**Background**

We sell drive units from a catalogue to builders of small machine tools and handling machines. For their belt-driven feed slides they need a ready-to-bolt rotary axis: a servomotor with a planetary gearhead, a position encoder and a timing pulley. The slides are horizontal and have their own end stops, so no holding brake is needed.

**Goals**

- 13 N m continuous at 200 rpm on the output, 270 W.
- Backlash at the output of no more than 6 minutes of arc.
- The output bears 2,500 N across, acting 34 mm beyond the machine's mounting face, and 2,300 N along the axis toward the motor.
- Sealed to IP65 against coolant splash and chips, at up to 40 °C, without forced cooling.
- 300 units a year. Works cost near 1,100 euros, with tooling paid back within three years' sales.

**Constraints**

- No longer than 450 mm. No more than 120 mm wide and 90 mm high, with the motor's plugs mated but leads left out. No heavier than 6 kg, since the motor overhangs from its flange.
- Machine plate: 20 mm thick, bore 60 H7, four M5 threads on a 68 mm circle. The screws are driven from the motor's side.
- Belt: AT5, 25 mm wide, its middle 37 mm beyond the mounting face, 100 mm of travel per output turn.
- Amplifier in the machine's cabinet: three phases from a 210 V link, up to 2.5 A continuous and 4.5 A peak. It expects three rotor-position signals on a 15 V supply, a three-phase tachogenerator voltage and a thermistor trip.
- Motor cables end in two M23 plugs, one four-pin for power and one twelve-pin for signals.
- The position controller reads a 5 V incremental encoder of 2,500 lines, on its own lead with a twelve-pin round plug.

The designer's answer:

**What the slide asks of the shaft**

One turn moves 100 mm of belt, so the pitch radius is 15.9 mm and 13 N m pulls 13 / 0.0159 = 820 N. The 2,500 N across also covers belt tension and shocks, and the output bearings must carry it. At 200 rpm the output gives 13 × 20.9 = 272 W.

**Ratio 10, in one stage**

At 10:1 and 90% efficiency the motor gives 13 / 9 = 1.44 N m at 2,000 rpm. At 5:1 it would need 2.9 N m. With the same section its stack would grow from 105 to 210 mm, and the unit from 400 to about 505 mm, over the 450 allowed. A second gear stage would add another mesh's play to a 6-minute limit.

The heads of the M5 flange screws limit the gearhead's barrel. They reach in to 34 - 4.25 = 29.75 mm from the axis. The barrel is 59 mm across over the gears and 57.5 mm beside the heads, which leaves 1 mm.

Sun 11, planets 44 and ring 99 teeth at module 0.5 give 1 + 99 / 11 = 10. Equally spaced planets would mean 12, 48 and 108 teeth, or 9, 36 and 81. The larger planets span 54.5 mm and can't pass the 52 mm bearing bore. With the smaller set the sun's root shrinks from 4.75 to 3.75 mm and its torsional stress doubles. I keep 11 teeth and set the planets 121.1, 117.8 and 121.1 degrees apart, where they mesh.

**Teeth and their load**

At 13 N m the sun carries 1.44 / 0.00275 = 524 N at its pitch circle, or 175 N a planet if they share equally. A profile shift of +0.5 thickens its teeth. Its neck is 4.7 mm thick and gives a little, which helps the planets share. At 4.5 A the motor makes 0.76 × 4.5 = 3.4 N m, and the neck sees 16 × 3,420 / (π × 4.7³) = 168 MPa in shear. Sun and planets are case-hardened 16MnCr5, hobbed. The ring is cut straight into the 42CrMo4 housing, because a separate ring would have to share the 4.4 mm of wall outside its roots.

**Bearings for a pull outside the plate**

The load acts 14 mm beyond the housing's front. Two 30205 tapered bearings stand back to back, which puts their pressure centres about 27 mm apart. The front one then takes 2,500 × 51.8 / 27 = 4.8 kN, against a static rating above 30 kN. A circlip between the cups takes thrust both ways, and a shim under the shaft's circlip sets the preload. Together with the rear bearing's wedge thrust of about 0.7 kN, the 2,300 N presses on that shaft groove with 3,000 / 42 mm² = 71 MPa.

Carrier and output shaft are one piece of 42CrMo4. At the shoulder the 16 mm shaft sees 2,500 × 14 / 402 mm³ = 87 MPa in bending, before the corner's notch effect.

**A motor for 210 V**

The stator has 18 slots and the rotor six poles. With 66 wires a slot the winding gives 0.76 N m/A, so 1.9 A makes 1.44 N m. It needs about 185 V at 2,000 rpm. The magnets' force is 1.44 / 0.014 = 103 N over 92 cm² of bore, 11 kPa, which is modest for a motor without a fan.

The magnet tiles are stepped by a third of a slot pitch, 6.67 degrees, against cogging. A glass bandage holds them, with 0.4 mm of air outside it. The front bearing locates the rotor, and the rear one floats on a wave spring to take up heat growth.

The shaft end is plain. A slit hub clamps it with one M4 screw and carries the sun, so no key adds play.

**Three signals behind the rotor**

The tachogenerator and three Hall switches sit in the rear shield, and their magnets share one hub. A nut clamps the hub at any angle, so the rotor signals can be phased after assembly. The encoder is bought, a 58 mm synchro-flange type with its own bearings. A bellows coupling drives it and keeps misalignment off its shaft.

**Plugs that lie along the motor**

A 50 mm plug standing straight out from the side would already reach 35 + 50 = 85 mm from the axis and use up the 120 mm width, with nothing left for a receptacle. So a connector block turns both receptacles forward, 57 mm from the axis. The winding's leads run through two holes in the bearing wall, then with the sensors' leads through two windows into the block's ducts. Their crimp contacts are latched into the inserts outside and pushed back with them. The encoder's lead leaves through a radial gland.

**Housings that 300 a year can pay for**

Die-casting dies would have to be repaid by only 900 sets of housings in three years. The motor body and feedback housing are therefore cut from one 6063 extrusion, and the shields, encoder mount and adapter plate are machined from 6061. The motor body is about 0.20 dm³ of metal: 0.54 kg in aluminium, 1.6 kg in steel. Steel there alone would use up the mass margin.

Laminations are different. At 210 a motor they come to 63,000 a year, which may pay for a progressive die. They are 0.5 mm M400-50A, bought with its insulation on. The connector block is investment cast in A356, because milling its hoods, round barrels and deep ducts from solid would take long cuts from several sides.

**Keeping coolant out and oil in**

O-rings sit in the spigots between housings, gaskets lie under the connector block, and lip seals close both ends of the gear room. The motor's seals are FKM because it runs hot.

**Order of assembly and service**

1. The stator is wound and impregnated, and the hot body shrunk over it. The rear shield, rotor and front shield follow, held by four long tie screws.
2. Tachogenerator, magnet hub and Hall board go in from the open rear and are phased. Then come the connector block, feedback housing, mount and encoder. The coupling's front screw is tightened through a plugged window.
3. Planets go into the carrier's windows between thrust washers, one window at a time. The rear washer has only 0.6 mm to slide into, which is slow handwork. The carrier enters the gear housing from the front.
4. Gearhead and motor are joined. The hub screw is tightened through a plugged hole in the adapter, and the pulley goes on last.

The same holes let the encoder or motor come off without opening the gearing.

**Check against the brief**

- 13 N m at 200 rpm, 270 W: met by calculation, 0.76 × 1.9 × 9 = 13 N m. Whether it holds continuously at 40 °C isn't shown: the temperature that 49 W of winding loss brings must be worked out and tested.
- Amplifier: met at 13 N m, with 185 of 210 V and 1.9 of 2.5 A. At 4.5 A and 2,000 rpm the winding would need about 159 + 61 = 220 V, so the full peak isn't available at top speed. The signal inputs and both M23 plugs are served.
- Backlash: 5.3 of 6 minutes calculated from tooth thinning and needle play. The rest is 3 µm at the planet pins, so the tolerances must be added up before release. To be tested, because the flanks aren't honed after hardening.
- 2,500 N and 2,300 N: met statically, with 4.8 of 30 kN on the front bearing and 87 MPa in the shaft against a yield of about 650. The shoulder's corner is drawn sharp and needs a radius; its fatigue is to be tested, and the bearings' life worked out.
- IP65: to be tested.
- Length: met, 400 of 450 mm. Width: met, about 106 of 120 mm with plugs. Height: met, 75 of 90 mm at the encoder's gland.
- Mass: met. The first estimate was 4.5 kg, and adding up the pieces gives nearer 5.0 kg, against 6.
- Machine plate, belt and encoder interfaces: met, with a 60 g6 pilot, four 5.5 mm holes on 68 mm, the belt's middle at 37 mm, 100 mm a turn and 2,500 lines.
- Works cost and tooling: not costed. Quotes must be set against 1,100 euros, and the tooling against 900 sales. The shared extrusion, machined housings, single lamination die and bought encoder serve it.

The belt is the weakest link. It bears about 14 N m on this pulley, only 8% over the continuous load, which the belt maker must confirm. The full 4.5 A gives about 31 N m at the output and the gearhead is rated for a peak of 32, so the amplifier's current limit must be set to the belt. The sun's flanks are the next concern, at an estimated 1,260 MPa at 13 N m and 1,980 MPa at 32. Case-hardened flanks endure about 1,500, so how many peaks of 32 N m they can bear must be worked out, and their life tested. The encoder sits on the motor and can't see the gear's backlash.

design.py (build123d, millimetres) builds the pieces and their assembly, and ends with product, the parts list, where each made piece names the folder of its shop programs. Its other words: bodies: what moves as one, the first standing still; joins: how the copies of a body hold; joints: a tree, each at 0 in the pose drawn; couples: gears, screws, belts and cables; cables: drawn only; order: each copy with the way it comes from, and how far; show: about six seconds of the product at work; stands: false if it is held, hung or bolted down; mounted: what a wall, door or bench holds; planet: wheels on a carrier; part_of: the larger machine; in_place: wound, tied or threaded where it sits; yearly: how many are made in a year; spec: the ratings, loads, sizes and flows of such a product; drives: what moves each axis; tools: tool points with their payload. Part 1 of 3:

FILE: design.py
"""Geared servo axis: encoder, brushless servomotor, 10:1 planetary gearhead and timing pulley."""
from math import acos, cos, degrees, pi, radians, sin, tan

from build123d import *


# A piece on the main axis has its own z toward the output, its y up and its -x toward the receptacles.
EDGE = 0.5  # lead-in chamfer
BREAK = 0.3  # edge of a small or bought part
PRESS = 0.03  # interference on the diameter
K5, M6 = 0.01, 0.02  # interference under the inner rings of ball and of roller bearings
N7, G7 = 0.02, 0.02  # interference round a roller bearing's cup; play round a floating outer ring
SLIP, CLOSE = 0.04, 0.02  # clearance on the diameter: turned, and where a seat centres the sun or a sensor
CLEARANCE = {2: 2.2, 2.5: 2.7, 3: 3.4, 4: 4.5, 5: 5.5}  # holes for screws, ISO 273
CORNERS = (45, 135, 225, 315)
CORD, CORD_GROOVE_W, CORD_SQUEEZED = 1.5, 2, 1.15  # O-rings
FACE_SEAL_D, PILOT_GAP = 36.5, 0.1  # middle of the O-rings under both pilots
FACE_GROOVE = (FACE_SEAL_D - 2.2, FACE_SEAL_D + 2.2, CORD_SQUEEZED - PILOT_GAP)  # bore, outside, depth
PILOT_GROOVE = (FACE_SEAL_D - 2.6, FACE_SEAL_D + 1.8, FACE_GROOVE[2])  # further in, so that the motor's pilot keeps a lip


def polar(radius, angle):
    return radius * cos(radians(angle)), radius * sin(radians(angle))


def lands(start, *rows, bore=False, edge=EDGE):
    """Half profile (radius, z) of stepped diameters with chamfered edges; a row is (diameter, z of its end)."""
    way, points = (1 if bore else -1), []
    for k, (d, end) in enumerate(rows):
        steps = [way * (rows[n][0] - d) / 2 if 0 <= n < len(rows) else d for n in (k - 1, k + 1)]
        first, last = (round(max(min(edge, 0.3 * step, 0.3 * (end - start)), 0), 2) for step in steps)
        points += [(d / 2 + way * first, start)] * bool(first) + [(d / 2, start + first), (d / 2, end - last)]
        points += [(d / 2 + way * last, end)] * bool(last)
        start = end
    return points


# Standard parts: bore, outside, width
FRONT_BEARING = (12, 28, 8)  # 6001
REAR_BEARING = (10, 26, 8)  # 6000
INPUT_BEARING = (15, 32, 9)  # 6002, deep enough for the lugs of its two circlips to pass each other
OUTPUT_BEARING, CUP_L, CUP_BORES = (25, 52, 16.25), 13, (41.1, 47.6)  # 30205
NEEDLE_CAGE, NEEDLE_PLAY = (6, 9, 10), 0.005  # K 6x9x10, with needles picked to suit pin and bore
THRUST_WASHER = (6.1, 12, 0.5)  # DIN 988
SHIM = (25.1, 35, 0.5)  # DIN 988
INPUT_SEAL, OUTPUT_SEAL = (17, 25, 4), (25, 52, 5)  # DIN 3760
# Circlips: groove diameter, thickness, height of the lugs, width of the back, holes for the pliers
CLIP_BORE_28, CLIP_BORE_32, CLIP_BORE_52 = (29.4, 1.2, 4.8, 2.9, 2), (33.7, 1.2, 5.4, 3.2, 2.5), (55, 2, 6.7, 4.7, 2.5)  # DIN 472
CLIP_12, CLIP_15, CLIP_25 = (11.5, 1, 3.3, 1.8, 1.7), (14.3, 1, 3.6, 2.2, 1.7), (23.9, 1.2, 4.4, 3, 2)  # DIN 471
CLIP_PLAY = 0.05

# Motor housing
SQUARE, CORNER_D, ROUND = 70, 92, 3
MOTOR_FLANGE, ADAPTER_FLANGE = (SQUARE, 90, 8), (SQUARE, 89, 1)  # side, circle over the corners, blend
FLUTE_AT, FLUTE_R = 22, 5
AXIS_Z = SQUARE / 2
FRONT_L, BODY_L, REAR_L, FEEDBACK_L, MOUNT_L = 11, 157, 36, 23, 5
SPIGOT_D, SPIGOT_L, SPIGOT_BORE = 52, 6, 47.4
WALL, CHAMBER_W, CHAMBER_D, CHAMBER_R, EXTRUDED_BORE, WEB_W = 2.5, 39, 56, 1.5, 48, 20
TIE_HOLES = [polar(29.25, a) for a in CORNERS]
TIE_BOSS_D, TIE_L, TIE_SEAT, TIE_THREAD, M4_HEAD_ROOM = 8.5, 170, 5, 10, 8
TIE_HEAD_D, TIE_HEAD_L, TIE_KEY, TIE_SOCKET, TIE_THREADED = 7, 4, 3, 2, 20  # head as ISO 4762 M4
FLANGE_HOLES = [polar(75 / 2, a) for a in CORNERS]
MOTOR_PILOT_D, MOTOR_PILOT_L = 40, 2.5
PRY_AT, PRY_W, PRY_L, PRY_DEPTH, PRY_R = 16, 6, 3, 2, 1.2
PLATE_L, PLATE_W, PLATE_T, PLATE_X, RIVET_PITCH, RIVET_D = 74, 27, 0.5, -52, 64, 2

# Where the pieces begin along the axis; the motor's flange face is 0
FRONT_X = -FRONT_L
BODY_X = FRONT_X - BODY_L
REAR_X = BODY_X - REAR_L
FEEDBACK_X = REAR_X - FEEDBACK_L
MOUNT_X = FEEDBACK_X - MOUNT_L

# Stator: 18 slots, three phases in star
STACK_D, STACK_BORE, SHEET_T, SHEETS, STACK_X, SHRINK = 50, 28, 0.5, 210, -138, 0.09
STACK_L = SHEETS * SHEET_T
SLOTS, SLOT_MOUTH, SLOT_FROM, SLOT_TO, SLOT_R, TOOTH_W = 18, 1.8, 14.8, 22.2, 0.6, 2.1
NOTCH_D, NOTCH_AT = 2, polar(STACK_D / 2, 2.5 * 360 / SLOTS)  # behind a tooth; it clocks the sheets in the bonding fixture
LINER_T, WEDGE_T, CREEPAGE = 0.2, 0.25, 2.5  # the wedge laps the liner by the creepage, and both stand as far out of the stack
END_TURNS, END_TURN_L = ((35, 47), (31, 45)), 11  # bore and outside, rear and front: 1.5 of air round them, and the wedges pass the rear one
WINDING_X = STACK_X - CREEPAGE - END_TURN_L
THERMISTOR_D, THERMISTOR_L, THERMISTOR_R = 3, 6, 20.5
THERMISTOR_ANGLES = (150, 110, 70)  # one in the coil of each phase

# Rotor: six poles
CORE_D, POLES, TILES, MAGNET_T, MAGNET_ARC, BANDAGE_T = 21.5, 6, 3, 2.5, 52, 0.35
SKEW = 360 / SLOTS / TILES  # from tile to tile of a pole, so that their cogging cancels
TILE_PLACES = [(STACK_X + n * STACK_L / TILES, k * 360 / POLES + (n - 1) * SKEW) for k in range(POLES) for n in range(TILES)]
MAGNET_D = CORE_D + 2 * MAGNET_T
END_PLATE_BORE, END_PLATE_L, END_CONE_L, RING_BORE, RING_D, RING_L, TRAPPED_L = 16, 8, 3, 25, 27.4, 5, 2
RING_SEAT_D, RING_SHRINK, END_PLATE_SEAT = 23, 0.07, END_PLATE_BORE + 0.04
SHAFT_END_D, SHAFT_END_L, STUB_D, SENSOR_SEAT_D = 9, 20, 6, 8
SHAFT_REAR_X, FRONT_BEARING_X, REAR_BEARING_X, WAVE_L = -218, -12, -170.5, 1.5

# Tachogenerator and Hall board
TACHO_D, TACHO_BORE, TACHO_L, TACHO_X, TACHO_TURNS_D, TACHO_TURNS_L = 34, 20, 8, -186, 30, 3
TACHO_MAGNET, HALL_MAGNET = (14, 19, 8), (16, 26, 2)
SENSOR_HUB_X, SENSOR_HUB_L, SENSOR_RIM_D, SENSOR_NOTCH_W, SENSOR_NOTCH_R = -193, 16, 30, 2.5, 13.5
NUT_PITCH, NUT_KEY, NUT_L, NUT_THREAD_X, NUT_RELIEF = 0.75, 13, 4, -198, (6.8, -191, 1.5)  # ISO 4035 M8 x 0.75 clamps the hub at any angle
PILLAR_R, PILLAR_ANGLES = 19.5, (60, 180, 300)
PILLARS = [polar(PILLAR_R, a) for a in PILLAR_ANGLES]
PILLAR_L, PILLAR_STUD, PILLAR_THREAD, CLAMP_WASHER = 8, 5, 5.5, (2.7, 8, 0.8)
TACHO_WALL_X = TACHO_X + 0.2  # the stator stands proud of its seat, so that the washers press on it
BOARD_D, BOARD_HOLE, BOARD_T, HALL_R, BOARD_PLUG_R, BOARD_PLUG_ANGLE = 46, 17, 1.6, 11.5, 12, 148
BOARD_PLUG_MOUTH, BOARD_PLUG_END, BOARD_PLUG_H = 2.5, 5.5, 2.1  # JST GH behind the board: socket's mouth, plug's back, height of its leads
BOARD_NOTCH_FROM, BOARD_NOTCH_W, BOARD_NOTCH_R, BOARD_BEND = 19, 7, 1, 3  # the leads bend forward through the board's rim
BOARD_TRIM, BOARD_WASHER = 8, (2.7, 6, 0.5)  # degrees each way in its slots; ISO 7089
BOARD_X = TACHO_X - CLAMP_WASHER[2] - PILLAR_L - BOARD_T

# Connector block; its own z stands on the rear shield, metal to metal, and its x = 0 is the barrels' face
PAD_L, PAD_W, BLOCK_BASE = 33, 54, 5
HOOD_FROM, HOOD_TO, HOOD_H, HOODS_W, HOOD_GAP, MITRE = -31, -10, 34, 50, 7, 9
BARREL_D, BARREL_H, BARREL_PITCH, BARREL_BORE, BARREL_DEPTH = 25, 22, 28, 18.5, 16
BARRELS, BARREL_THREAD = [(side * BARREL_PITCH / 2, BARREL_H) for side in (1, -1)], 9.5
BARREL_SEAL_D, BARREL_SEAL_L = 20.5, 3.5  # smooth mouth for the receptacle's O-ring
BARREL_LEAD_D, BARREL_LEAD_ANGLE = 21.5, 30  # its lead-in is wider than the ring
BARREL_CONE_L, HOOD_ROUND = 3, 1
BARREL_FLAT_X, BARREL_FLAT_L, BARREL_FLAT_DEPTH, BARREL_FLAT_R = -5, 4.5, 0.8, 1.6
RECEPTACLE_THREAD, RECEPTACLE_IN, LOCK_RING_D, LOCK_RING_L = 20, 8.5, 27, 5  # M20 x 1.5
DUCT_X, DUCT_L, DUCT_W, DUCT_H, DUCT_R = -19, 14, 16, 31, 4
BLOCK_SCREWS = [(-29, -23.5), (-29, 23.5), (-29, 0), (-13.5, 0)]
SCALLOP_R, M3_THREAD = 3.3, 6.5
WINDOW_X, WINDOW_L, WINDOW_W, WINDOW_AT, WINDOW_FLOOR, WINDOW_R = -16, 20, 9.5, 9.75, 13, 3.5
GASKETS, GASKET_SPAN = [(WINDOW_X, side * 13.5) for side in (1, -1)], 17  # a frame round each window and its duct
GASKET_W, GASKET_T, GASKET_SEAT, GASKET_PLAY = 2, 1, 0.8, 0.2  # squeezed by a fifth
LEAD_HOLES, LEAD_HOLE_D, LEAD_HOLE_L = [(-17, side * WINDOW_AT) for side in (1, -1)], 7, 14
BUSH_BORE, BUSH_COLLAR_D, BUSH_COLLAR_T, BUSH_L = 6, 9, 1, 13  # lines a lead hole
EARTH_WASHER = (3.2, 7, 0.5)  # DIN 137
EARTH_AT, LUG_T, LUG_OFF, LUG_H = (DUCT_X + 2, -18), 0.8, 5.2, 6
POWER_CONTACTS = [polar(4.5, a) for a in CORNERS]
SIGNAL_CONTACTS = [polar(6, 20 + 40 * k) for k in range(9)] + [polar(2.2, 120 * k) for k in range(3)]
CRIMP_END = RECEPTACLE_IN + 2  # the contacts' crimp barrels behind the barrels' face
INSERT_D, INSERT_FROM, INSERT_TO, INSERT_STOP_D, INSERT_KEY = 16, -6, 7, 14, (2, 2, 5)  # it goes in from the mating side
INSERT_RING, INSERT_GROOVE = (14.6, 17, 1), (INSERT_D - 2 * CORD_SQUEEZED, 2, CORD_GROOVE_W)

# Encoder: 58 synchro flange
ENCODER_D, ENCODER_L, ENCODER_PILOT_D, ENCODER_PILOT_L, ENCODER_SHAFT_L = 58, 40, 50, 3, 10
COLLAR_L, CAP_FROM, GLAND_AT, GLAND_ANGLE, GLAND_SEAT, GLAND_L = 3, -8, -30, 50, 28, 20
CAP_SCREW_AT, CAP_SCREW_R, CAP_SCREW_ANGLES, SKIRT_D, SKIRT_TO = -20, 28.7, (198, 342), 55, -24
CLAMP_ANGLES = (28, 118, 208, 298)
CLAMP_HOLES = [polar(32.5, a) for a in CLAMP_ANGLES]
CLAMP_D, CLAMP_HEEL_D, CLAMP_L = 10, 6.8, 5.5
CLAMP_BITE = 0.2  # the heel is shorter than the collar is thick, so that the head presses on it
COUPLING_D, COUPLING_L, COUPLING_X, COUPLING_HUB_L, COUPLING_SLIT = 16, 18, -228.5, 6, 0.6
COUPLING_SCREW_OFF, COUPLING_SEAT, COUPLING_TURN = 5.3, 1.8, 10  # so turned, its front screw looks out of the window
COUPLING_SCREWS = (COUPLING_HUB_L / 2, COUPLING_L - COUPLING_HUB_L / 2)
ACCESS_D, ACCESS_PITCH, ACCESS_L, ACCESS_HEAD, ACCESS_SEAT_D, ACCESS_SEAT = 10, 1, 8, (14, 4), 15, 4  # window on the far side, its plug flush
MOUNT_SCREW_L, MOUNT_THREAD, M3_SINK_D = 35, 8.5, 2.24 * 3

# Gearing: 1 + 99 / 11 = 10
# At 13 and 32 N m the sun's flanks bear 1260 and 1980 MPa before any lead relief, and its neck 65 and 160 MPa in shear.
# The thinning and the needles' play give 5.3 minutes of backlash.
MODULE, PRESSURE_ANGLE, SUN_TEETH, PLANET_TEETH, SHIFT, THINNING = 0.5, 20, 11, 44, 0.5, 0.008
RING_TEETH = SUN_TEETH + 2 * PLANET_TEETH
RATIO = 1 + RING_TEETH / SUN_TEETH
MESH_STEP = 360 / (SUN_TEETH + RING_TEETH)  # a planet meshes only at whole steps, so they stand 37, 36 and 37 steps apart
PLANET_ANGLES = [90 + steps * MESH_STEP for steps in (0, 37, 73)]
PLANET_PINS = [polar(MODULE * (SUN_TEETH + PLANET_TEETH) / 2, a) for a in PLANET_ANGLES]
SUN_TOPPING, SUN_ROOT_D = 0.05, MODULE * (SUN_TEETH - 2.5 + 2 * SHIFT)  # its blank is turned under size, so that the shifted teeth keep a land
SUN_TIP_D, PLANET_TIP_D = MODULE * (SUN_TEETH + 2 + 2 * SHIFT) - SUN_TOPPING, MODULE * (PLANET_TEETH + 2 - 2 * SHIFT)
RING_TIP_D, RING_ROOT_D = 48.2, MODULE * (RING_TEETH + 2.5 - 2 * SHIFT)
RING_RELIEF_D, RING_RELIEF_L = 50.5, 2  # on both sides of the ring's teeth
MESH_X, MESH_W, END_PLAY, PIN_L, PIN_HOLE_D = 36, 11.5, 0.1, 20, NEEDLE_CAGE[0] - PRESS
PLANET_W = MESH_W - 2 * THRUST_WASHER[2] - END_PLAY
SUN_X, SUN_SHANK_D, SUN_NECK_D, SUN_BLENDS, SUN_NOSE = 20.5, 6, 4.7, (3, 1), 1  # blends toward the shank and the teeth

# Adapter plate and clamping hub
ADAPTER_L, KEY_HOLE_D, KEY_HOLE_X, KEY_HOLE_L, KEY_HOLE_OFF = 14, 6, 8, 28, 10
KEY_SEAT_D, KEY_SEAT_L = 8, 1.5  # the plug's rim stops here, flush
LABEL = (11, 40, 0.2)
GEAR_SPIGOT_D, GEAR_SPIGOT_L, INPUT_END_X, INPUT_SEAL_X, INPUT_BEARING_X = 45, 7, 30, 13.5, 18
ADAPTER_HOLES, ADAPTER_SEAT, ADAPTER_THREAD = [polar(26, a) for a in (78, 168, 258, 348)], 7, 6
HUB_X, HUB_D, HUB_CLAMP_L, CROSS_SLIT, HUB_HINGE = 4, 30, 8, 0.8, 6
CLAMP_SCREW_OFF, HUB_SCREW_L, HUB_TURN = 8, 16, 4.5  # so turned, the screw looks out of the adapter's hole
HUB_SEAT, HUB_SEAT_SIDE, HUB_SEAT_R = 7.5, 5, 1.5  # the seat's corner radius ends outside the screw's head
HUB_SLIT = 2  # milled, where a wire would cut it finer

# Gear housing; the flange has four holes on 68 and a 60 g6 pilot, and M5 cap screws pass beside the barrel
GEAR_D, GEAR_BARREL_L, GEAR_FLANGE, GEAR_FLANGE_T, GEAR_CORNER_D, GEAR_PILOT_D, GEAR_PILOT_L = 59, 55, 62, 6, 84, 60, 20
OUTPUT_FLANGE = (GEAR_FLANGE, 82, 3)  # side, circle over the corners, blend
GEAR_WAIST_D, GEAR_WAIST_FROM, GEAR_TAPER_L, GEAR_BLEND = 57.5, 41, 3, 1
GEAR_L = GEAR_BARREL_L + GEAR_FLANGE_T + GEAR_PILOT_L
GEAR_HOLES, HOLE_CHAMFER = [polar(68 / 2, a) for a in CORNERS], 118
RECESS_R, RECESS_FLOOR, RECESS_L = 30, 24.5, 18
OIL_PLUG_AT, OIL_PLUG_D, OIL_PLUG_L, OIL_SEAT_D, OIL_SEAT_R = 12, 5, 5, 10, 27.5

# Carrier, output shaft and pulley
CARRIER_X, CARRIER_D, WINDOW_SPAN, WINDOW_CORNER, SUN_ROOM_D = 32, 43, 25, 2.2, 10
MID_CLIP_X = 69.75  # the circlip between the cups' thick faces takes the thrust both ways, clear of both cages
CONES_X = MID_CLIP_X - OUTPUT_BEARING[2], MID_CLIP_X + CLIP_BORE_52[1] + OUTPUT_BEARING[2]
SHOULDER_X, OUTPUT_D, OUTPUT_L, END_THREAD = 95, 16, 28, 12.5  # 16 k6 shaft with a DIN 332 M5 end
KEY_W, KEY_L, KEY_SUNK, HUB_KEYWAY_TO = 5, 22, 3, 10.3  # DIN 6885 A
PULLEY_TEETH, BELT_PITCH, PULLEY_D, PULLEY_L = 20, 5, 30.6, 33  # for an AT5 belt 25 wide, ISO 17396
GROOVE_W, GROOVE_DEPTH, GROOVE_ANGLE, GROOVE_TIP_R, GROOVE_ROOT_R = 2.7, 1.1, 50, 0.7, 0.3
PULLEY_HUB_D, PULLEY_HUB_L, RIM_D, RIM_T, RIM_BORE, BEAD_D, BEAD_L = 23, 1, 36, 1.5, 26, 27, 0.5
END_WASHER_D, END_WASHER_T, M5_SINK_D, WASHER_SEAT = 21, 4, 11.2, 28.5

# Leads and the encoder's plug
POWER_WIRE_D, SIGNAL_WIRE_D, WIRE_PITCH, WIRE_BEND = 1.5, 0.9, 1.25, 5.5
LEAD_D, PLUG_L, PLUG_RING_D, PLUG_AT, PLUG_HEADING = 6, 75, 31, (-148, -76), -69
SHELL_L, HOOD_END, SHELL_THREAD, HOOD_THREAD, PLUG_THREAD_L = 32, 68, 20, 16, 5
STRAP_AT, STRAP_HEADING, STRAP_TILT, STRAP_LEAN = (-224, -159, 112), -35, 15, 10
STRAP_BORE, STRAP_W, STRAP_T, STRAP_TAIL, STRAP_TIP_L, STRAP_KINK = 24, 3.6, 1.2, 66, 7, 40

# Turned profiles, and grooves as (diameter, z where it begins, width)
SPIGOT_FIT, SPIGOT_GROOVE_D = SPIGOT_D - SLIP, SPIGOT_D - 2 * CORD_SQUEEZED
BODY_IN = lands(0, (SPIGOT_D, SPIGOT_L + 1), (STACK_D, STACK_X + STACK_L - BODY_X), (EXTRUDED_BORE, BODY_L - SPIGOT_L - 1),
                (SPIGOT_D, BODY_L), bore=True)
FEEDBACK_IN = lands(0, (SPIGOT_D, FEEDBACK_L), bore=True)
FRONT_OUT = lands(-SPIGOT_L, (SPIGOT_FIT, 0), (CORNER_D, FRONT_L), (MOTOR_PILOT_D - SLIP, FRONT_L + MOTOR_PILOT_L))
FRONT_IN = lands(-SPIGOT_L, (24, FRONT_BEARING_X - FRONT_X), (FRONT_BEARING[1], FRONT_L + MOTOR_PILOT_L), bore=True)
FRONT_CLIP_GROOVE = (CLIP_BORE_28[0], FRONT_BEARING_X + FRONT_BEARING[2] - FRONT_X, CLIP_BORE_28[1] + CLIP_PLAY)
FRONT_GROOVE = (SPIGOT_GROOVE_D, -(SPIGOT_L + CORD_GROOVE_W) / 2, CORD_GROOVE_W)
REAR_OUT = lands(-SPIGOT_L, (SPIGOT_FIT, 0), (CORNER_D, REAR_L), (SPIGOT_FIT, REAR_L + SPIGOT_L))
REAR_IN = lands(-SPIGOT_L, (SPIGOT_BORE, TACHO_WALL_X - REAR_X), (TACHO_D, TACHO_X + TACHO_L - REAR_X), (31, 30),
                (20, REAR_BEARING_X - WAVE_L - REAR_X), (REAR_BEARING[1] + G7, REAR_L + SPIGOT_L), bore=True, edge=BREAK)
REAR_GROOVES = [FRONT_GROOVE, (SPIGOT_GROOVE_D, REAR_L + (SPIGOT_L - CORD_GROOVE_W) / 2, CORD_GROOVE_W)]
MOUNT_OUT = lands(0, (84, MOUNT_L), (SPIGOT_FIT, MOUNT_L + SPIGOT_L))
MOUNT_IN = lands(0, (ENCODER_PILOT_D, ENCODER_PILOT_L + PILOT_GAP), (22, 7), (46, MOUNT_L + SPIGOT_L), bore=True, edge=BREAK)
MOUNT_GROOVE = (SPIGOT_GROOVE_D, MOUNT_L + (SPIGOT_L - CORD_GROOVE_W) / 2, CORD_GROOVE_W)

CORE_FROM, SHAFT_L = STACK_X - SHAFT_REAR_X, SHAFT_END_L - SHAFT_REAR_X
SHAFT_RELIEF = (NUT_RELIEF[0], NUT_RELIEF[1] - SHAFT_REAR_X, NUT_RELIEF[2])
SHAFT_OUT = lands(0, (STUB_D, NUT_THREAD_X - SHAFT_REAR_X), (SENSOR_SEAT_D, SHAFT_RELIEF[1] + SHAFT_RELIEF[2] / 2),
                  (SENSOR_SEAT_D - CLOSE, SENSOR_HUB_X + SENSOR_HUB_L - SHAFT_REAR_X),
                  (REAR_BEARING[0] + K5, REAR_BEARING_X + REAR_BEARING[2] - SHAFT_REAR_X), (14, CORE_FROM - END_PLATE_L - 1),
                  (END_PLATE_SEAT, CORE_FROM), (CORE_D, CORE_FROM + STACK_L),
                  (END_PLATE_SEAT, CORE_FROM + STACK_L + END_PLATE_L + 1), (14.5, FRONT_BEARING_X - SHAFT_REAR_X),
                  (FRONT_BEARING[0] + K5, -SHAFT_REAR_X), (SHAFT_END_D, SHAFT_L))
SHAFT_GROOVE = (CLIP_12[0], FRONT_BEARING_X + FRONT_BEARING[2] - SHAFT_REAR_X, CLIP_12[1] + CLIP_PLAY)
TRAPPED_R = RING_BORE / 2 - BANDAGE_T
END_PLATE_OUT = [(MAGNET_D / 2, 0), (MAGNET_D / 2, EDGE), (TRAPPED_R, END_CONE_L), (TRAPPED_R, END_CONE_L + TRAPPED_L),
                 ((RING_SEAT_D + RING_SHRINK) / 2, END_CONE_L + TRAPPED_L), *lands(0, (RING_SEAT_D + RING_SHRINK, END_PLATE_L))[2:]]
END_PLATE_IN = lands(0, (END_PLATE_BORE, END_PLATE_L), bore=True)
RING_OUT = lands(0, (RING_D, RING_L), edge=BREAK)
RING_IN = lands(0, (RING_BORE, TRAPPED_L), (RING_SEAT_D, RING_L), bore=True, edge=BREAK)
SENSOR_HUB_OUT = lands(0, (HALL_MAGNET[0] - SLIP, HALL_MAGNET[2]), (SENSOR_RIM_D, HALL_MAGNET[2] + 1), (17, TACHO_X - SENSOR_HUB_X),
                       (TACHO_MAGNET[0] - SLIP, SENSOR_HUB_L), edge=BREAK)
SENSOR_HUB_IN = lands(0, (SENSOR_SEAT_D, SENSOR_HUB_L), bore=True, edge=BREAK)
CLAMP_OUT = lands(CLAMP_BITE, (CLAMP_HEEL_D, COLLAR_L), (CLAMP_D, CLAMP_L), edge=BREAK)

ADAPTER_OUT = lands(0, (CORNER_D, ADAPTER_L), (GEAR_SPIGOT_D - CLOSE, ADAPTER_L + GEAR_SPIGOT_L), (40, INPUT_END_X))
ADAPTER_IN = lands(0, (MOTOR_PILOT_D, MOTOR_PILOT_L + PILOT_GAP), (33, INPUT_SEAL_X - 1), (22, INPUT_SEAL_X),
                   (INPUT_SEAL[1], INPUT_BEARING_X), (INPUT_BEARING[1], INPUT_END_X), bore=True, edge=BREAK)
ADAPTER_GROOVE = (GEAR_SPIGOT_D - 2 * CORD_SQUEEZED, ADAPTER_L + 2, CORD_GROOVE_W)
ADAPTER_CLIP_GROOVE = (CLIP_BORE_32[0], INPUT_BEARING_X + INPUT_BEARING[2], CLIP_BORE_32[1] + CLIP_PLAY)
HUB_L = INPUT_END_X - HUB_X
HUB_OUT = lands(0, (HUB_D, HUB_CLAMP_L), (INPUT_SEAL[0], INPUT_BEARING_X - HUB_X), (INPUT_BEARING[0] + K5, HUB_L), edge=BREAK)
HUB_IN = lands(0, (SHAFT_END_D, SUN_X - HUB_X), (SUN_SHANK_D, HUB_L), bore=True, edge=BREAK)
HUB_GROOVE = (CLIP_15[0], INPUT_BEARING_X + INPUT_BEARING[2] - HUB_X, CLIP_15[1] + CLIP_PLAY)
SUN_SHANK_L, SUN_FROM, SUN_L = INPUT_END_X - SUN_X, MESH_X + THRUST_WASHER[2] - SUN_BLENDS[1] - SUN_X, MESH_X + MESH_W + SUN_NOSE / 2 - SUN_X
SUN_SHANK = lands(0, (SUN_SHANK_D + PRESS, SUN_SHANK_L), edge=BREAK)[:2] + [((SUN_SHANK_D + PRESS) / 2, SUN_SHANK_L)]
SUN_NECK_FROM = SUN_SHANK_L + (SUN_BLENDS[0] ** 2 - (SUN_BLENDS[0] + SUN_NECK_D / 2 - SUN_SHANK[-1][0]) ** 2) ** 0.5
SUN_HEAD = [(SUN_TIP_D / 2, SUN_FROM + SUN_BLENDS[1]), (SUN_TIP_D / 2, SUN_L - SUN_NOSE), (SUN_TIP_D / 2 - SUN_NOSE, SUN_L)]
PLANET_OUT = lands(0, (PLANET_TIP_D, PLANET_W))
PLANET_IN = lands(0, (NEEDLE_CAGE[1], PLANET_W), bore=True, edge=0.1)
RING_FROM, RING_TO, GEAR_PILOT_FIT = MESH_X + EDGE - ADAPTER_L, MESH_X + MESH_W - ADAPTER_L, GEAR_PILOT_D - 0.02
GEAR_OUT = lands(0, (GEAR_D, GEAR_BARREL_L), (GEAR_CORNER_D, GEAR_BARREL_L + GEAR_FLANGE_T), (GEAR_PILOT_FIT, GEAR_L))
GEAR_WAIST = [(GEAR_D / 2, GEAR_WAIST_FROM), (GEAR_WAIST_D / 2, GEAR_WAIST_FROM + GEAR_TAPER_L), (GEAR_WAIST_D / 2, GEAR_BARREL_L)]
RING_RELIEF = (RING_RELIEF_D, RING_FROM - RING_RELIEF_L, RING_RELIEF_L)
GEAR_IN = [*lands(0, (GEAR_SPIGOT_D, RING_RELIEF[1]), bore=True)[:2], (GEAR_SPIGOT_D / 2, RING_RELIEF[1]), (RING_TIP_D / 2 - 0.15, RING_RELIEF[1]),
           (RING_TIP_D / 2 - 0.15, RING_TO - 1), (RING_RELIEF_D / 2, RING_TO),  # lead-in for the planets
           *lands(RING_TO, (RING_RELIEF_D, MID_CLIP_X - CUP_L - ADAPTER_L), (OUTPUT_BEARING[1] - N7, GEAR_L), bore=True, edge=BREAK)[2:]]
GEAR_CLIP_GROOVE = (CLIP_BORE_52[0], MID_CLIP_X - ADAPTER_L, CLIP_BORE_52[1] + CLIP_PLAY)
CAGE_FROM, CARRIER_L = MESH_X - CARRIER_X, SHOULDER_X + OUTPUT_L - CARRIER_X
CARRIER_OUT = lands(0, (CARRIER_D, CONES_X[0] - 1 - CARRIER_X), (36, CONES_X[0] - CARRIER_X),
                    (OUTPUT_BEARING[0] + M6, SHOULDER_X - CARRIER_X), (OUTPUT_D, CARRIER_L))
CARRIER_GROOVE = (CLIP_25[0], CONES_X[1] + SHIM[2] - CARRIER_X, CLIP_25[1] + CLIP_PLAY)
TEETH_FROM, TEETH_TO = PULLEY_HUB_L + BEAD_L + RIM_T, PULLEY_L - BEAD_L - RIM_T
PULLEY_OUT = lands(0, (PULLEY_HUB_D, PULLEY_HUB_L), (BEAD_D, TEETH_FROM - RIM_T), (RIM_BORE - SLIP, TEETH_TO + RIM_T), (BEAD_D, PULLEY_L), edge=0)
RIM_OUT = [(PULLEY_D / 2, 0), (RIM_D / 2, 0.5), (RIM_D / 2, RIM_T)]
RIM_IN = lands(0, (RIM_BORE, RIM_T), bore=True, edge=BREAK)
END_WASHER_OUT = lands(0, (END_WASHER_D, END_WASHER_T))


# Sketches that several pieces share
def half_section(outside, inside=None):
    """What lies between two profiles, to be revolved about z."""
    inside = inside or [(0, outside[0][1]), (0, outside[-1][1])]
    with BuildSketch(Plane.XZ) as section:
        Polygon(*outside, *inside[::-1], align=None)
    return section.sketch


def ring_section(bore, outside, width, start=0, edge=0):
    return half_section(lands(start, (outside, start + width), edge=edge), lands(start, (bore, start + width), bore=True, edge=edge))


def groove_section(groove, open_to):
    d, start, width = groove
    return ring_section(min(d, open_to), max(d, open_to), width, start)


def fluted_outline():
    with BuildSketch() as outline:
        Rectangle(SQUARE, SQUARE)
        with GridLocations(2 * FLUTE_AT + SQUARE / 2, 2 * FLUTE_AT + SQUARE / 2, 2, 2):
            RectangleRounded(SQUARE / 2, SQUARE / 2, FLUTE_R, mode=Mode.SUBTRACT)
        fillet([v for v in outline.vertices() if max(abs(v.X), abs(v.Y)) > SQUARE / 2 - 1], ROUND)
    return outline.sketch


def padded_outline():
    """The rear shield where two flutes are filled to widen the connector block's seat."""
    with BuildSketch() as outline:
        add(fluted_outline())
        Rectangle(SQUARE / 2, PAD_W, align=(Align.MAX, Align.CENTER))
        fillet([v for v in outline.vertices() if abs(v.X + FLUTE_AT) + abs(abs(v.Y) - PAD_W / 2) < 0.1], FLUTE_R - EDGE)
    return outline.sketch


def square_outline(side, corner_d, blend):
    with BuildSketch() as outline:
        Rectangle(side, side)
        Circle(corner_d / 2, mode=Mode.INTERSECT)
        fillet(outline.vertices(), blend)
    return outline.sketch


def body_profile():
    """The extrusion: a tube in a fluted skin, with chambers, a tie screw's channel in each corner, and a web for the coupling's window."""
    with BuildSketch() as chambers:
        Rectangle(SQUARE - 2 * WALL, CHAMBER_W)
        Rectangle(CHAMBER_W, SQUARE - 2 * WALL)
        Circle(CHAMBER_D / 2, mode=Mode.SUBTRACT)
        Rectangle(SQUARE / 2, WEB_W, align=(Align.MIN, Align.CENTER), mode=Mode.SUBTRACT)
        with Locations(*TIE_HOLES):
            Circle(TIE_BOSS_D / 2, mode=Mode.SUBTRACT)
        fillet(chambers.vertices(), CHAMBER_R)
    with BuildSketch() as profile:
        add(fluted_outline())
        add(chambers.sketch, mode=Mode.SUBTRACT)
        Circle(EXTRUDED_BORE / 2, mode=Mode.SUBTRACT)
        with Locations(*TIE_HOLES):
            Circle(CLEARANCE[4] / 2, mode=Mode.SUBTRACT)
    return profile.sketch


def gear_outline(teeth, root_d, tip_d, shift, thinning, arcs=1):
    """Involute teeth, each flank as so many arcs; the first tooth lies on x."""
    alpha, pitch_r = radians(PRESSURE_ANGLE), MODULE * teeth / 2
    base_r = pitch_r * cos(alpha)
    thickness = MODULE * (pi / 2 + 2 * shift * tan(alpha)) - thinning

    def half_angle(r):
        roll = acos(min(base_r / r, 1))
        return degrees(thickness / 2 / pitch_r + tan(alpha) - alpha - tan(roll) + roll)

    root_r, tip_r, step = root_d / 2, tip_d / 2, 360 / teeth
    foot_r = max(base_r, root_r)
    flank, edges = [foot_r + (tip_r - foot_r) * (k / 2 / arcs) ** 1.6 for k in range(2 * arcs + 1)], []
    for middle in (k * step for k in range(teeth)):
        rise, fall = ([polar(r, middle + side * half_angle(r)) for r in (root_r, *flank)] for side in (-1, 1))
        edges += [Edge.make_three_point_arc(*points[k:k + 3]) for points in (rise, fall) for k in range(1, 2 * arcs, 2)]
        edges += [Edge.make_three_point_arc(rise[-1], polar(tip_r, middle), fall[-1]),
                  Edge.make_three_point_arc(fall[0], polar(root_r, middle + step / 2), polar(root_r, middle + step - half_angle(root_r)))]
        if foot_r > root_r:
            edges += [Edge.make_line(*rise[:2]), Edge.make_line(*fall[:2])]
    face = Face(Wire(edges))
    return face if face.normal_at().Z > 0 else -face


def slot_outline(start, inset=0):
    """A stator slot along x between parallel teeth, from start to its floor."""
    floor = SLOT_TO - inset
    near, far = (x * tan(pi / SLOTS) - (TOOTH_W / 2 + inset) / cos(pi / SLOTS) for x in (start, floor))
    with BuildSketch() as slot:
        Polygon((start, -near), (floor, -far), (floor, far), (start, near), align=None)
        fillet(slot.vertices().group_by(Axis.X)[-1], SLOT_R - inset)
    return slot.sketch


def wedge_outline():
    """A channel inside the liner: its back shuts the slot's mouth, and its legs lap the liner's walls."""
    with BuildSketch() as wedge:
        add(slot_outline(SLOT_FROM, LINER_T))
        add(slot_outline(SLOT_FROM + WEDGE_T, LINER_T + WEDGE_T), mode=Mode.SUBTRACT)
        split(bisect_by=Plane.YZ.offset(SLOT_FROM + CREEPAGE), keep=Keep.BOTTOM)
    return wedge.sketch


def radial(angle, radius, z):
    """The plane that looks outward at this angle, radius and z."""
    return Plane(origin=(*polar(radius, angle), z), x_dir=(0, 0, 1), z_dir=(*polar(1, angle), 0))


PAD = radial(180, SQUARE / 2, REAR_L)  # the connector block's seat on the rear shield


# Motor
def make_motor_body():
    with BuildPart() as body:
        extrude(body_profile(), BODY_L)
        revolve(half_section(BODY_IN), Axis.Z, mode=Mode.SUBTRACT)
        with BuildSketch(radial(90, SQUARE / 2, PLATE_X - BODY_X)):
            with GridLocations(RIVET_PITCH, 0, 2, 1):
                Circle(RIVET_D / 2)
        extrude(amount=-WALL, mode=Mode.SUBTRACT)
    return body.part


def make_feedback_housing():
    with BuildPart() as housing:
        extrude(body_profile(), FEEDBACK_L)
        revolve(half_section(FEEDBACK_IN), Axis.Z, mode=Mode.SUBTRACT)
        with Locations(radial(0, SQUARE / 2, FEEDBACK_L / 2)):  # window to the coupling's screw
            CounterBoreHole(ACCESS_D / 2, ACCESS_SEAT_D / 2, ACCESS_SEAT, SQUARE / 4)
    return housing.part


def make_front_shield():
    with BuildPart() as shield:
        revolve(half_section(FRONT_OUT, FRONT_IN), Axis.Z)
        extrude(square_outline(*MOTOR_FLANGE), SQUARE, both=True, mode=Mode.INTERSECT)
        revolve(groove_section(FRONT_GROOVE, SPIGOT_D), Axis.Z, mode=Mode.SUBTRACT)
        revolve(groove_section(FRONT_CLIP_GROOVE, FRONT_BEARING[0]), Axis.Z, mode=Mode.SUBTRACT)
        revolve(ring_section(*PILOT_GROOVE, FRONT_L + MOTOR_PILOT_L - PILOT_GROOVE[2]), Axis.Z, mode=Mode.SUBTRACT)
        with Locations((0, 0, FRONT_L)):
            with Locations(*FLANGE_HOLES):
                Hole(CLEARANCE[5] / 2)
            with Locations(*TIE_HOLES):
                CounterBoreHole(CLEARANCE[4] / 2, M4_HEAD_ROOM / 2, TIE_SEAT)
    return shield.part


def make_rear_shield():
    with BuildPart() as shield:
        extrude(fluted_outline(), SQUARE, both=True)
        extrude(Plane.XY.offset(REAR_L - PAD_L) * padded_outline(), PAD_L)
        revolve(half_section(REAR_OUT, REAR_IN), Axis.Z, mode=Mode.INTERSECT)
        for groove in REAR_GROOVES:
            revolve(groove_section(groove, SPIGOT_D), Axis.Z, mode=Mode.SUBTRACT)
        with BuildSketch(PAD):  # windows for the leads
            with Locations((WINDOW_X, WINDOW_AT), (WINDOW_X, -WINDOW_AT)):
                RectangleRounded(WINDOW_L, WINDOW_W, WINDOW_R)
        extrude(amount=WINDOW_FLOOR - SQUARE / 2, mode=Mode.SUBTRACT)
        with BuildSketch(Plane.XY.offset(REAR_L + SPIGOT_L)):
            with Locations(*LEAD_HOLES):
                Circle(LEAD_HOLE_D / 2)
        extrude(amount=-LEAD_HOLE_L, mode=Mode.SUBTRACT)
        with BuildSketch(radial(90, SQUARE / 2, 0)):  # notches to prise the feedback housing off
            with GridLocations(0, 2 * PRY_AT, 1, 2):
                RectangleRounded(2 * PRY_L, PRY_W, PRY_R)
        extrude(amount=-PRY_DEPTH, mode=Mode.SUBTRACT)
        with BuildSketch(PAD):
            with Locations(*BLOCK_SCREWS, EARTH_AT):
                Circle(3 / 2)
        extrude(amount=-M3_THREAD, mode=Mode.SUBTRACT)
        with Locations(*TIE_HOLES):
            Hole(3 / 2, MOUNT_THREAD)
            with Locations((0, 0, REAR_L)):
                Hole(4 / 2, TIE_THREAD)
        with BuildSketch(Plane.XY.offset(TACHO_WALL_X - REAR_X)):
            with Locations(*PILLARS):
                Circle(2.5 / 2)
        extrude(amount=PILLAR_THREAD, mode=Mode.SUBTRACT)
    return shield.part


def make_encoder_mount():
    with BuildPart() as mount:
        revolve(half_section(MOUNT_OUT, MOUNT_IN), Axis.Z)
        extrude(fluted_outline(), SQUARE, both=True, mode=Mode.INTERSECT)
        revolve(groove_section(MOUNT_GROOVE, SPIGOT_D), Axis.Z, mode=Mode.SUBTRACT)
        revolve(ring_section(*FACE_GROOVE, ENCODER_PILOT_L + PILOT_GAP), Axis.Z, mode=Mode.SUBTRACT)
        with Locations(*CLAMP_HOLES):
            Hole(3 / 2, SQUARE)
        with Locations(-Plane.XY):
            with Locations(*TIE_HOLES):
                CounterSinkHole(CLEARANCE[3] / 2, M3_SINK_D / 2, counter_sink_angle=90)
    return mount.part


def make_tie_screw():
    with BuildPart() as screw:
        revolve(half_section([(2 - EDGE, -TIE_L), (2, EDGE - TIE_L), (2, 0), (TIE_HEAD_D / 2, 0), (TIE_HEAD_D / 2, TIE_HEAD_L)]), Axis.Z)
        extrude(hexagon(TIE_KEY, TIE_HEAD_L), -TIE_SOCKET, mode=Mode.SUBTRACT)
    return screw.part


def make_encoder_clamp():
    with BuildPart() as clamp:
        revolve(half_section(CLAMP_OUT), Axis.Z)
        Hole(CLEARANCE[3] / 2)
    return clamp.part


def make_lamination():
    with BuildPart() as lamination:
        with BuildSketch():
            Circle((STACK_D + SHRINK) / 2)
            Circle(STACK_BORE / 2, mode=Mode.SUBTRACT)
            with PolarLocations(0, SLOTS):
                add(slot_outline(SLOT_FROM), mode=Mode.SUBTRACT)
            with PolarLocations(SLOT_FROM, SLOTS):
                Rectangle(TOOTH_W, SLOT_MOUTH, mode=Mode.SUBTRACT)
            with Locations(NOTCH_AT):
                Circle(NOTCH_D / 2, mode=Mode.SUBTRACT)
        extrude(amount=SHEET_T)
    return lamination.part


def make_motor_shaft():
    with BuildPart() as shaft:
        revolve(half_section(SHAFT_OUT), Axis.Z)
        for groove in (SHAFT_GROOVE, SHAFT_RELIEF):
            revolve(groove_section(groove, CORE_D), Axis.Z, mode=Mode.SUBTRACT)
    return shaft.part


def turned(outside, inside=None):
    with BuildPart() as piece:
        revolve(half_section(outside, inside), Axis.Z)
    return piece.part


def make_rotor_end_plate():
    return turned(END_PLATE_OUT, END_PLATE_IN)


def make_rotor_ring():
    return turned(RING_OUT, RING_IN)


def make_sensor_hub():
    """Both ring magnets are glued on with a north pole at a notch; a pin spanner in the notches turns the hub to phase."""
    with BuildPart() as hub:
        revolve(half_section(SENSOR_HUB_OUT, SENSOR_HUB_IN), Axis.Z)
        with BuildSketch():
            with PolarLocations(SENSOR_NOTCH_R + SENSOR_NOTCH_W, 2):
                SlotOverall(2 * SENSOR_NOTCH_W, SENSOR_NOTCH_W)
        extrude(amount=SENSOR_HUB_L, mode=Mode.SUBTRACT)
    return hub.part


def make_hall_board():
    with BuildPart() as board:
        with BuildSketch():
            Circle(BOARD_D / 2)
            Circle(BOARD_HOLE / 2, mode=Mode.SUBTRACT)
            for angle in PILLAR_ANGLES:
                arc = Edge.make_three_point_arc(*[polar(PILLAR_R, angle + k * BOARD_TRIM) for k in (-1, 0, 1)])
                SlotArc(arc, CLEARANCE[2.5], mode=Mode.SUBTRACT)
            with PolarLocations(BOARD_NOTCH_FROM, 1, BOARD_PLUG_ANGLE):
                RectangleRounded(BOARD_D / 2, BOARD_NOTCH_W, BOARD_NOTCH_R, align=(Align.MIN, Align.CENTER), mode=Mode.SUBTRACT)
        extrude(amount=BOARD_T)
    return board.part


def pad_outline():
    with BuildSketch() as outline:
        RectangleRounded(PAD_L, PAD_W, ROUND, align=(Align.MAX, Align.CENTER))
    return outline.sketch


def gasket_outline(out):
    """So far outside the gasket's opening."""
    with BuildSketch() as outline:
        RectangleRounded(WINDOW_L + 2 * out, GASKET_SPAN + 2 * out, WINDOW_R + out)
    return outline.sketch


def duct_outlines():
    with BuildSketch() as ducts:
        with Locations((DUCT_X, BARREL_PITCH / 2), (DUCT_X, -BARREL_PITCH / 2)):
            RectangleRounded(DUCT_L, DUCT_W, DUCT_R)
    return ducts.sketch


def block_casting(stock=0):
    """Two mitred hoods with their barrels on one base, still solid; stock lies on the base and on the barrels' face."""
    with BuildPart() as casting:
        with BuildSketch():
            with Locations(((HOOD_FROM + HOOD_TO) / 2, 0)):
                Rectangle(HOOD_TO - HOOD_FROM, HOODS_W)
                Rectangle(PAD_L, HOOD_GAP, mode=Mode.SUBTRACT)
            with Locations(*[(x - SCALLOP_R, y + SCALLOP_R * (1 if y > 0 else -1)) for x, y in BLOCK_SCREWS[:2]]):
                RectangleRounded(4 * SCALLOP_R, 4 * SCALLOP_R, SCALLOP_R, mode=Mode.SUBTRACT)
        extrude(amount=HOOD_H)
        with BuildSketch(Plane.XZ):
            Polygon((HOOD_FROM, HOOD_H - MITRE), (HOOD_FROM + MITRE, HOOD_H), (HOOD_FROM, HOOD_H), align=None)
        extrude(amount=PAD_W, both=True, mode=Mode.SUBTRACT)
        fillet([e for e in casting.edges() if e.center().Z > HOOD_H - 0.1 and abs(e.tangent_at().X) > 0.9], HOOD_ROUND)
        with BuildSketch(Plane.XY.offset(-stock)):
            add(pad_outline())
        extrude(amount=BLOCK_BASE + stock)
        base = casting.faces().filter_by(Plane.XY).sort_by(Axis.Z)[1]
        fillet([edge for hood in base.inner_wires() for edge in hood.edges()], EDGE)
        for y, z in BARRELS:
            with BuildSketch(Plane(origin=(0, y, z), x_dir=(0, 0, -1), z_dir=(0, -1, 0))):
                Polygon((0, HOOD_TO - BARREL_CONE_L), (BARREL_D / 2 - BARREL_CONE_L, HOOD_TO - BARREL_CONE_L), (BARREL_D / 2, HOOD_TO),
                        (BARREL_D / 2, stock), (0, stock), align=None)
            revolve(axis=Axis((0, y, z), (1, 0, 0)))
    return casting.part


def block_ducts(below=0):
    """The rooms in the hoods, where the leads turn toward the receptacles."""
    rear = DUCT_X - DUCT_L / 2
    with BuildPart() as ducts:
        extrude(Plane.XY.offset(-below) * duct_outlines(), below + DUCT_H)
        with BuildSketch(Plane.XZ):
            Polygon((rear, DUCT_H - MITRE / 2), (rear + MITRE / 2, DUCT_H), (rear, DUCT_H), align=None)
        extrude(amount=PAD_W, both=True, mode=Mode.SUBTRACT)
        fillet([edge for edge in ducts.edges() if edge.center().Z > DUCT_H - MITRE], HOOD_ROUND)
    return ducts.part


def barrel_flat(side):
    """The cut for the flat on a barrel's outer side."""
    with BuildSketch() as flat:
        with Locations((BARREL_FLAT_X, side * ((BARREL_PITCH + BARREL_D) / 2 - BARREL_FLAT_DEPTH + BARREL_FLAT_L / 2))):
            RectangleRounded(BARREL_FLAT_L, BARREL_FLAT_L, BARREL_FLAT_R)
    return flat.sketch

def make_connector_block():
    gasket_seat = gasket_outline(GASKET_W + GASKET_PLAY)
    with BuildPart() as block:
        add(block_casting())
        add(block_ducts(), mode=Mode.SUBTRACT)
        with Locations(Plane.YZ):
            with Locations(*BARRELS):
                CounterBoreHole(BARREL_BORE / 2, RECEPTACLE_THREAD / 2, BARREL_THREAD, BARREL_DEPTH)
                CounterSinkHole(BARREL_SEAL_D / 2, BARREL_LEAD_D / 2, BARREL_SEAL_L, 2 * BARREL_LEAD_ANGLE)
        for side in (1, -1):
            extrude(Plane.XY.offset(BARREL_H) * barrel_flat(side), BARREL_D / 4, both=True, mode=Mode.SUBTRACT)
        with BuildSketch():
            with Locations(*GASKETS):
                add(gasket_seat)
        extrude(amount=GASKET_SEAT, mode=Mode.SUBTRACT)
        with Locations(*BLOCK_SCREWS):
            Hole(CLEARANCE[3] / 2)
    return block.part


def make_gasket():
    with BuildPart() as gasket:
        extrude(gasket_outline(GASKET_W), GASKET_T)
        extrude(gasket_outline(0), GASKET_T, mode=Mode.SUBTRACT)
    return gasket.part


def make_rating_plate():
    with BuildPart() as plate:
        with BuildSketch():
            RectangleRounded(PLATE_L, PLATE_W, 1)
            with GridLocations(RIVET_PITCH, 0, 2, 1):
                Circle(RIVET_D / 2 + 0.1, mode=Mode.SUBTRACT)
        extrude(amount=PLATE_T)
    return plate.part


# Gearhead
def make_adapter_plate():
    with BuildPart() as plate:
        revolve(half_section(ADAPTER_OUT, ADAPTER_IN), Axis.Z)
        extrude(square_outline(*ADAPTER_FLANGE), SQUARE, both=True, mode=Mode.INTERSECT)
        revolve(groove_section(ADAPTER_GROOVE, GEAR_SPIGOT_D), Axis.Z, mode=Mode.SUBTRACT)
        revolve(groove_section(ADAPTER_CLIP_GROOVE, INPUT_BEARING[0]), Axis.Z, mode=Mode.SUBTRACT)
        with Locations(*FLANGE_HOLES):
            Hole(5 / 2)
        with Locations(*ADAPTER_HOLES):
            Hole(CLEARANCE[4] / 2)
            Hole(M4_HEAD_ROOM / 2, ADAPTER_SEAT)
        with Locations(Pos(0, -KEY_HOLE_OFF) * radial(180, SQUARE / 2, KEY_HOLE_X).location):
            CounterBoreHole(KEY_HOLE_D / 2, KEY_SEAT_D / 2, KEY_SEAT_L, KEY_HOLE_L)
    return plate.part


def make_clamping_hub():
    with BuildPart() as hub:
        revolve(half_section(HUB_OUT, HUB_IN), Axis.Z)
        revolve(groove_section(HUB_GROOVE, HUB_D), Axis.Z, mode=Mode.SUBTRACT)
        with BuildSketch():  # the slit runs on past the bore and leaves a hinge
            with Locations((0, -HUB_HINGE)):
                SlotOverall(HUB_D, HUB_SLIT, rotation=90)
        extrude(amount=HUB_CLAMP_L + CROSS_SLIT, mode=Mode.SUBTRACT)
        with BuildSketch():
            with Locations((-HUB_SEAT, HUB_SEAT_SIDE - CLAMP_SCREW_OFF)):  # seat of the screw's head
                RectangleRounded(HUB_D, HUB_D, HUB_SEAT_R, align=(Align.MAX, Align.MAX))
        extrude(amount=HUB_CLAMP_L, mode=Mode.SUBTRACT)
        with Locations((0, 0, HUB_CLAMP_L)):  # the cross slit frees the jaw under the screw's head
            Box(HUB_D, HUB_D, CROSS_SLIT, align=(Align.MAX, Align.CENTER, Align.MIN), mode=Mode.SUBTRACT)
        for d, way in ((CLEARANCE[4], -1), (4, 1)):
            with BuildSketch(Plane.YZ):
                with Locations((-CLAMP_SCREW_OFF, KEY_HOLE_X - HUB_X)):
                    Circle(d / 2)
            extrude(amount=way * HUB_D, mode=Mode.SUBTRACT)
    return hub.part


def make_sun_pinion():
    """Its neck blends into shank and teeth, and gives a little so that the three planets share the load."""
    teeth = gear_outline(SUN_TEETH, SUN_ROOT_D, SUN_TIP_D + EDGE / 5, SHIFT, THINNING, arcs=3)
    neck_r, (long_blend, short_blend) = SUN_NECK_D / 2, SUN_BLENDS
    with BuildPart() as sun:
        extrude(Plane.XY.offset(SUN_FROM) * teeth, SUN_L - SUN_FROM)
        Cylinder(SUN_TIP_D / 2, SUN_FROM, align=(Align.CENTER, Align.CENTER, Align.MIN))
        with BuildSketch(Plane.XZ):
            with BuildLine():
                Polyline((neck_r + short_blend, SUN_FROM + short_blend), *SUN_HEAD, (0, SUN_L), (0, 0), *SUN_SHANK)
                RadiusArc(SUN_SHANK[-1], (neck_r, SUN_NECK_FROM), long_blend)
                Line((neck_r, SUN_NECK_FROM), (neck_r, SUN_FROM))
                RadiusArc((neck_r, SUN_FROM), (neck_r + short_blend, SUN_FROM + short_blend), short_blend)
            make_face()
        revolve(axis=Axis.Z, mode=Mode.INTERSECT)
    return sun.part


def make_planet_gear():
    with BuildPart() as planet:
        extrude(gear_outline(PLANET_TEETH, PLANET_TIP_D - 4.5 * MODULE, PLANET_TIP_D + EDGE / 5, -SHIFT, THINNING), PLANET_W)
        revolve(half_section(PLANET_OUT, PLANET_IN), Axis.Z, mode=Mode.INTERSECT)
    return planet.part


def ring_gaps():
    """The room inside the ring gear's teeth."""
    return gear_outline(RING_TEETH, RING_TIP_D, RING_ROOT_D, -SHIFT, -THINNING)


def make_gear_housing():
    with BuildPart() as housing:
        with BuildSketch(Plane.XZ) as section:
            Polygon(*GEAR_OUT[:2], *GEAR_WAIST, *GEAR_OUT[3:], *GEAR_IN[::-1], align=None)
            fillet(section.vertices().sort_by_distance(GEAR_WAIST[-1])[0], GEAR_BLEND)
        revolve(axis=Axis.Z)
        extrude(square_outline(*OUTPUT_FLANGE), 2 * GEAR_L, both=True, mode=Mode.INTERSECT)
        for groove in (RING_RELIEF, GEAR_CLIP_GROOVE):
            revolve(groove_section(groove, GEAR_SPIGOT_D - 1), Axis.Z, mode=Mode.SUBTRACT)
        with BuildSketch():  # recesses in front of the adapter's corners
            with PolarLocations(RECESS_FLOOR + RECESS_R, 4, CORNERS[0]):
                Circle(RECESS_R)
        extrude(amount=RECESS_L, mode=Mode.SUBTRACT)
        with Locations(*[Pos(*p, GEAR_BARREL_L) * Rot(180, 0, 0) for p in GEAR_HOLES]):
            CounterSinkHole(CLEARANCE[5] / 2, CLEARANCE[5] / 2 + EDGE, GEAR_L, HOLE_CHAMFER)
        with Locations(*ADAPTER_HOLES):
            Hole(4 / 2, ADAPTER_THREAD)
        with Locations(radial(90, GEAR_D / 2, OIL_PLUG_AT)):
            CounterBoreHole(OIL_PLUG_D / 2, OIL_SEAT_D / 2, GEAR_D / 2 - OIL_SEAT_R, GEAR_D / 4)
        extrude(Plane.XY.offset(RING_FROM) * ring_gaps(), RING_TO - RING_FROM, mode=Mode.SUBTRACT)
    return housing.part


def make_carrier():
    with BuildPart() as carrier:
        revolve(half_section(CARRIER_OUT), Axis.Z)
        revolve(groove_section(CARRIER_GROOVE, CARRIER_D), Axis.Z, mode=Mode.SUBTRACT)
        Hole(SUN_ROOM_D / 2, CAGE_FROM + MESH_W + 1)
        for angle in PLANET_ANGLES:
            with BuildSketch(radial(angle, 0, CAGE_FROM + MESH_W / 2)):
                RectangleRounded(MESH_W, WINDOW_SPAN, WINDOW_CORNER)
            extrude(amount=CARRIER_D, mode=Mode.SUBTRACT)
        with Locations(*[Pos(*p) * Rot(180, 0, 0) for p in PLANET_PINS]):
            CounterSinkHole(PIN_HOLE_D / 2, PIN_HOLE_D / 2 + BREAK, PIN_L + EDGE, 90)
        with BuildSketch(radial(90, OUTPUT_D / 2, CARRIER_L - OUTPUT_L / 2)):
            SlotOverall(KEY_L, KEY_W)
        extrude(amount=-KEY_SUNK, mode=Mode.SUBTRACT)
        with Locations((0, 0, CARRIER_L)):
            Hole(5 / 2, END_THREAD)
    return carrier.part


def pulley_bore(length):
    return lands(0, (OUTPUT_D, WASHER_SEAT), (PULLEY_HUB_D, length), bore=True, edge=BREAK)


def pulley_teeth():
    """AT5 grooves with straight flanks and rounded tips; the first lies on x."""
    floor, out = PULLEY_D / 2 - GROOVE_DEPTH, 2 * GROOVE_DEPTH
    with BuildSketch() as teeth:
        Circle(PULLEY_D / 2)
        with PolarLocations(floor, PULLEY_TEETH):
            mouth = GROOVE_W / 2 + out * tan(radians(GROOVE_ANGLE / 2))
            Polygon((0, -GROOVE_W / 2), (out, -mouth), (out, mouth), (0, GROOVE_W / 2), align=None, mode=Mode.SUBTRACT)
        roots = [v for v in teeth.vertices() if Vector(v).length < floor + GROOVE_DEPTH / 2]
        fillet([v for v in teeth.vertices() if Vector(v).length > floor + GROOVE_DEPTH / 2], GROOVE_TIP_R)
        fillet([teeth.vertices().sort_by_distance(v)[0] for v in roots], GROOVE_ROOT_R)
    return teeth.sketch


def pulley_body(outside):
    teeth = pulley_teeth()
    with BuildPart() as pulley:
        revolve(half_section(outside), Axis.Z)
        extrude(Plane.XY.offset(TEETH_FROM) * teeth, TEETH_TO - TEETH_FROM)
        revolve(half_section(pulley_bore(outside[-1][1])), Axis.Z, mode=Mode.SUBTRACT)
        Box(HUB_KEYWAY_TO, KEY_W, WASHER_SEAT, align=(Align.MIN, Align.CENTER, Align.MIN), mode=Mode.SUBTRACT)
    return pulley.part


def make_pulley():
    """With the beads that are staked over its flanges."""
    return pulley_body(PULLEY_OUT)


def make_pulley_flange():
    return turned(RIM_OUT, RIM_IN)


def make_end_washer():
    with BuildPart() as washer:
        revolve(half_section(END_WASHER_OUT), Axis.Z)
        with Locations((0, 0, END_WASHER_T)):
            CounterSinkHole(CLEARANCE[5] / 2, M5_SINK_D / 2, counter_sink_angle=90)
    return washer.part


# Standard parts
def hexagon(across_flats, z):
    with BuildSketch(Plane.XY.offset(z)) as sketch:
        RegularPolygon(across_flats / 2, 6, major_radius=False)
    return sketch.sketch


def make_cap_screw(d, length):
    """ISO 4762"""
    head, key = {2: (3.8, 1.5), 2.5: (4.5, 2), 3: (5.5, 2.5), 4: (7, 3), 5: (8.5, 4)}[d]
    with BuildPart() as screw:
        revolve(half_section([(0.38 * d, -length), (d / 2, 0.12 * d - length), (d / 2, 0), (head / 2, 0), (head / 2, 0.9 * d), (0.45 * head, d)]), Axis.Z)
        extrude(hexagon(key, d), -0.55 * d, mode=Mode.SUBTRACT)
    return screw.part


def make_countersunk_screw(d, length):
    """ISO 10642"""
    with BuildPart() as screw:
        revolve(half_section([(0.4 * d, -length), (d / 2, 0.1 * d - length), (d / 2, -0.62 * d), (1.12 * d, 0)]), Axis.Z)
        extrude(hexagon({3: 2, 5: 3}[d], 0), -0.44 * d, mode=Mode.SUBTRACT)
    return screw.part


def make_hub_nut():
    """ISO 4035"""
    with BuildPart() as nut:
        extrude(hexagon(NUT_KEY, 0), NUT_L)
        revolve(half_section(lands(0, (NUT_KEY + 2.2, NUT_L), edge=1)), Axis.Z, mode=Mode.INTERSECT)
        Hole(SENSOR_SEAT_D / 2)
    return nut.part


def make_ring(bore, outside, width, edge=0):
    with BuildPart() as ring:
        revolve(ring_section(bore, outside, width, edge=edge), Axis.Z)
    return ring.part
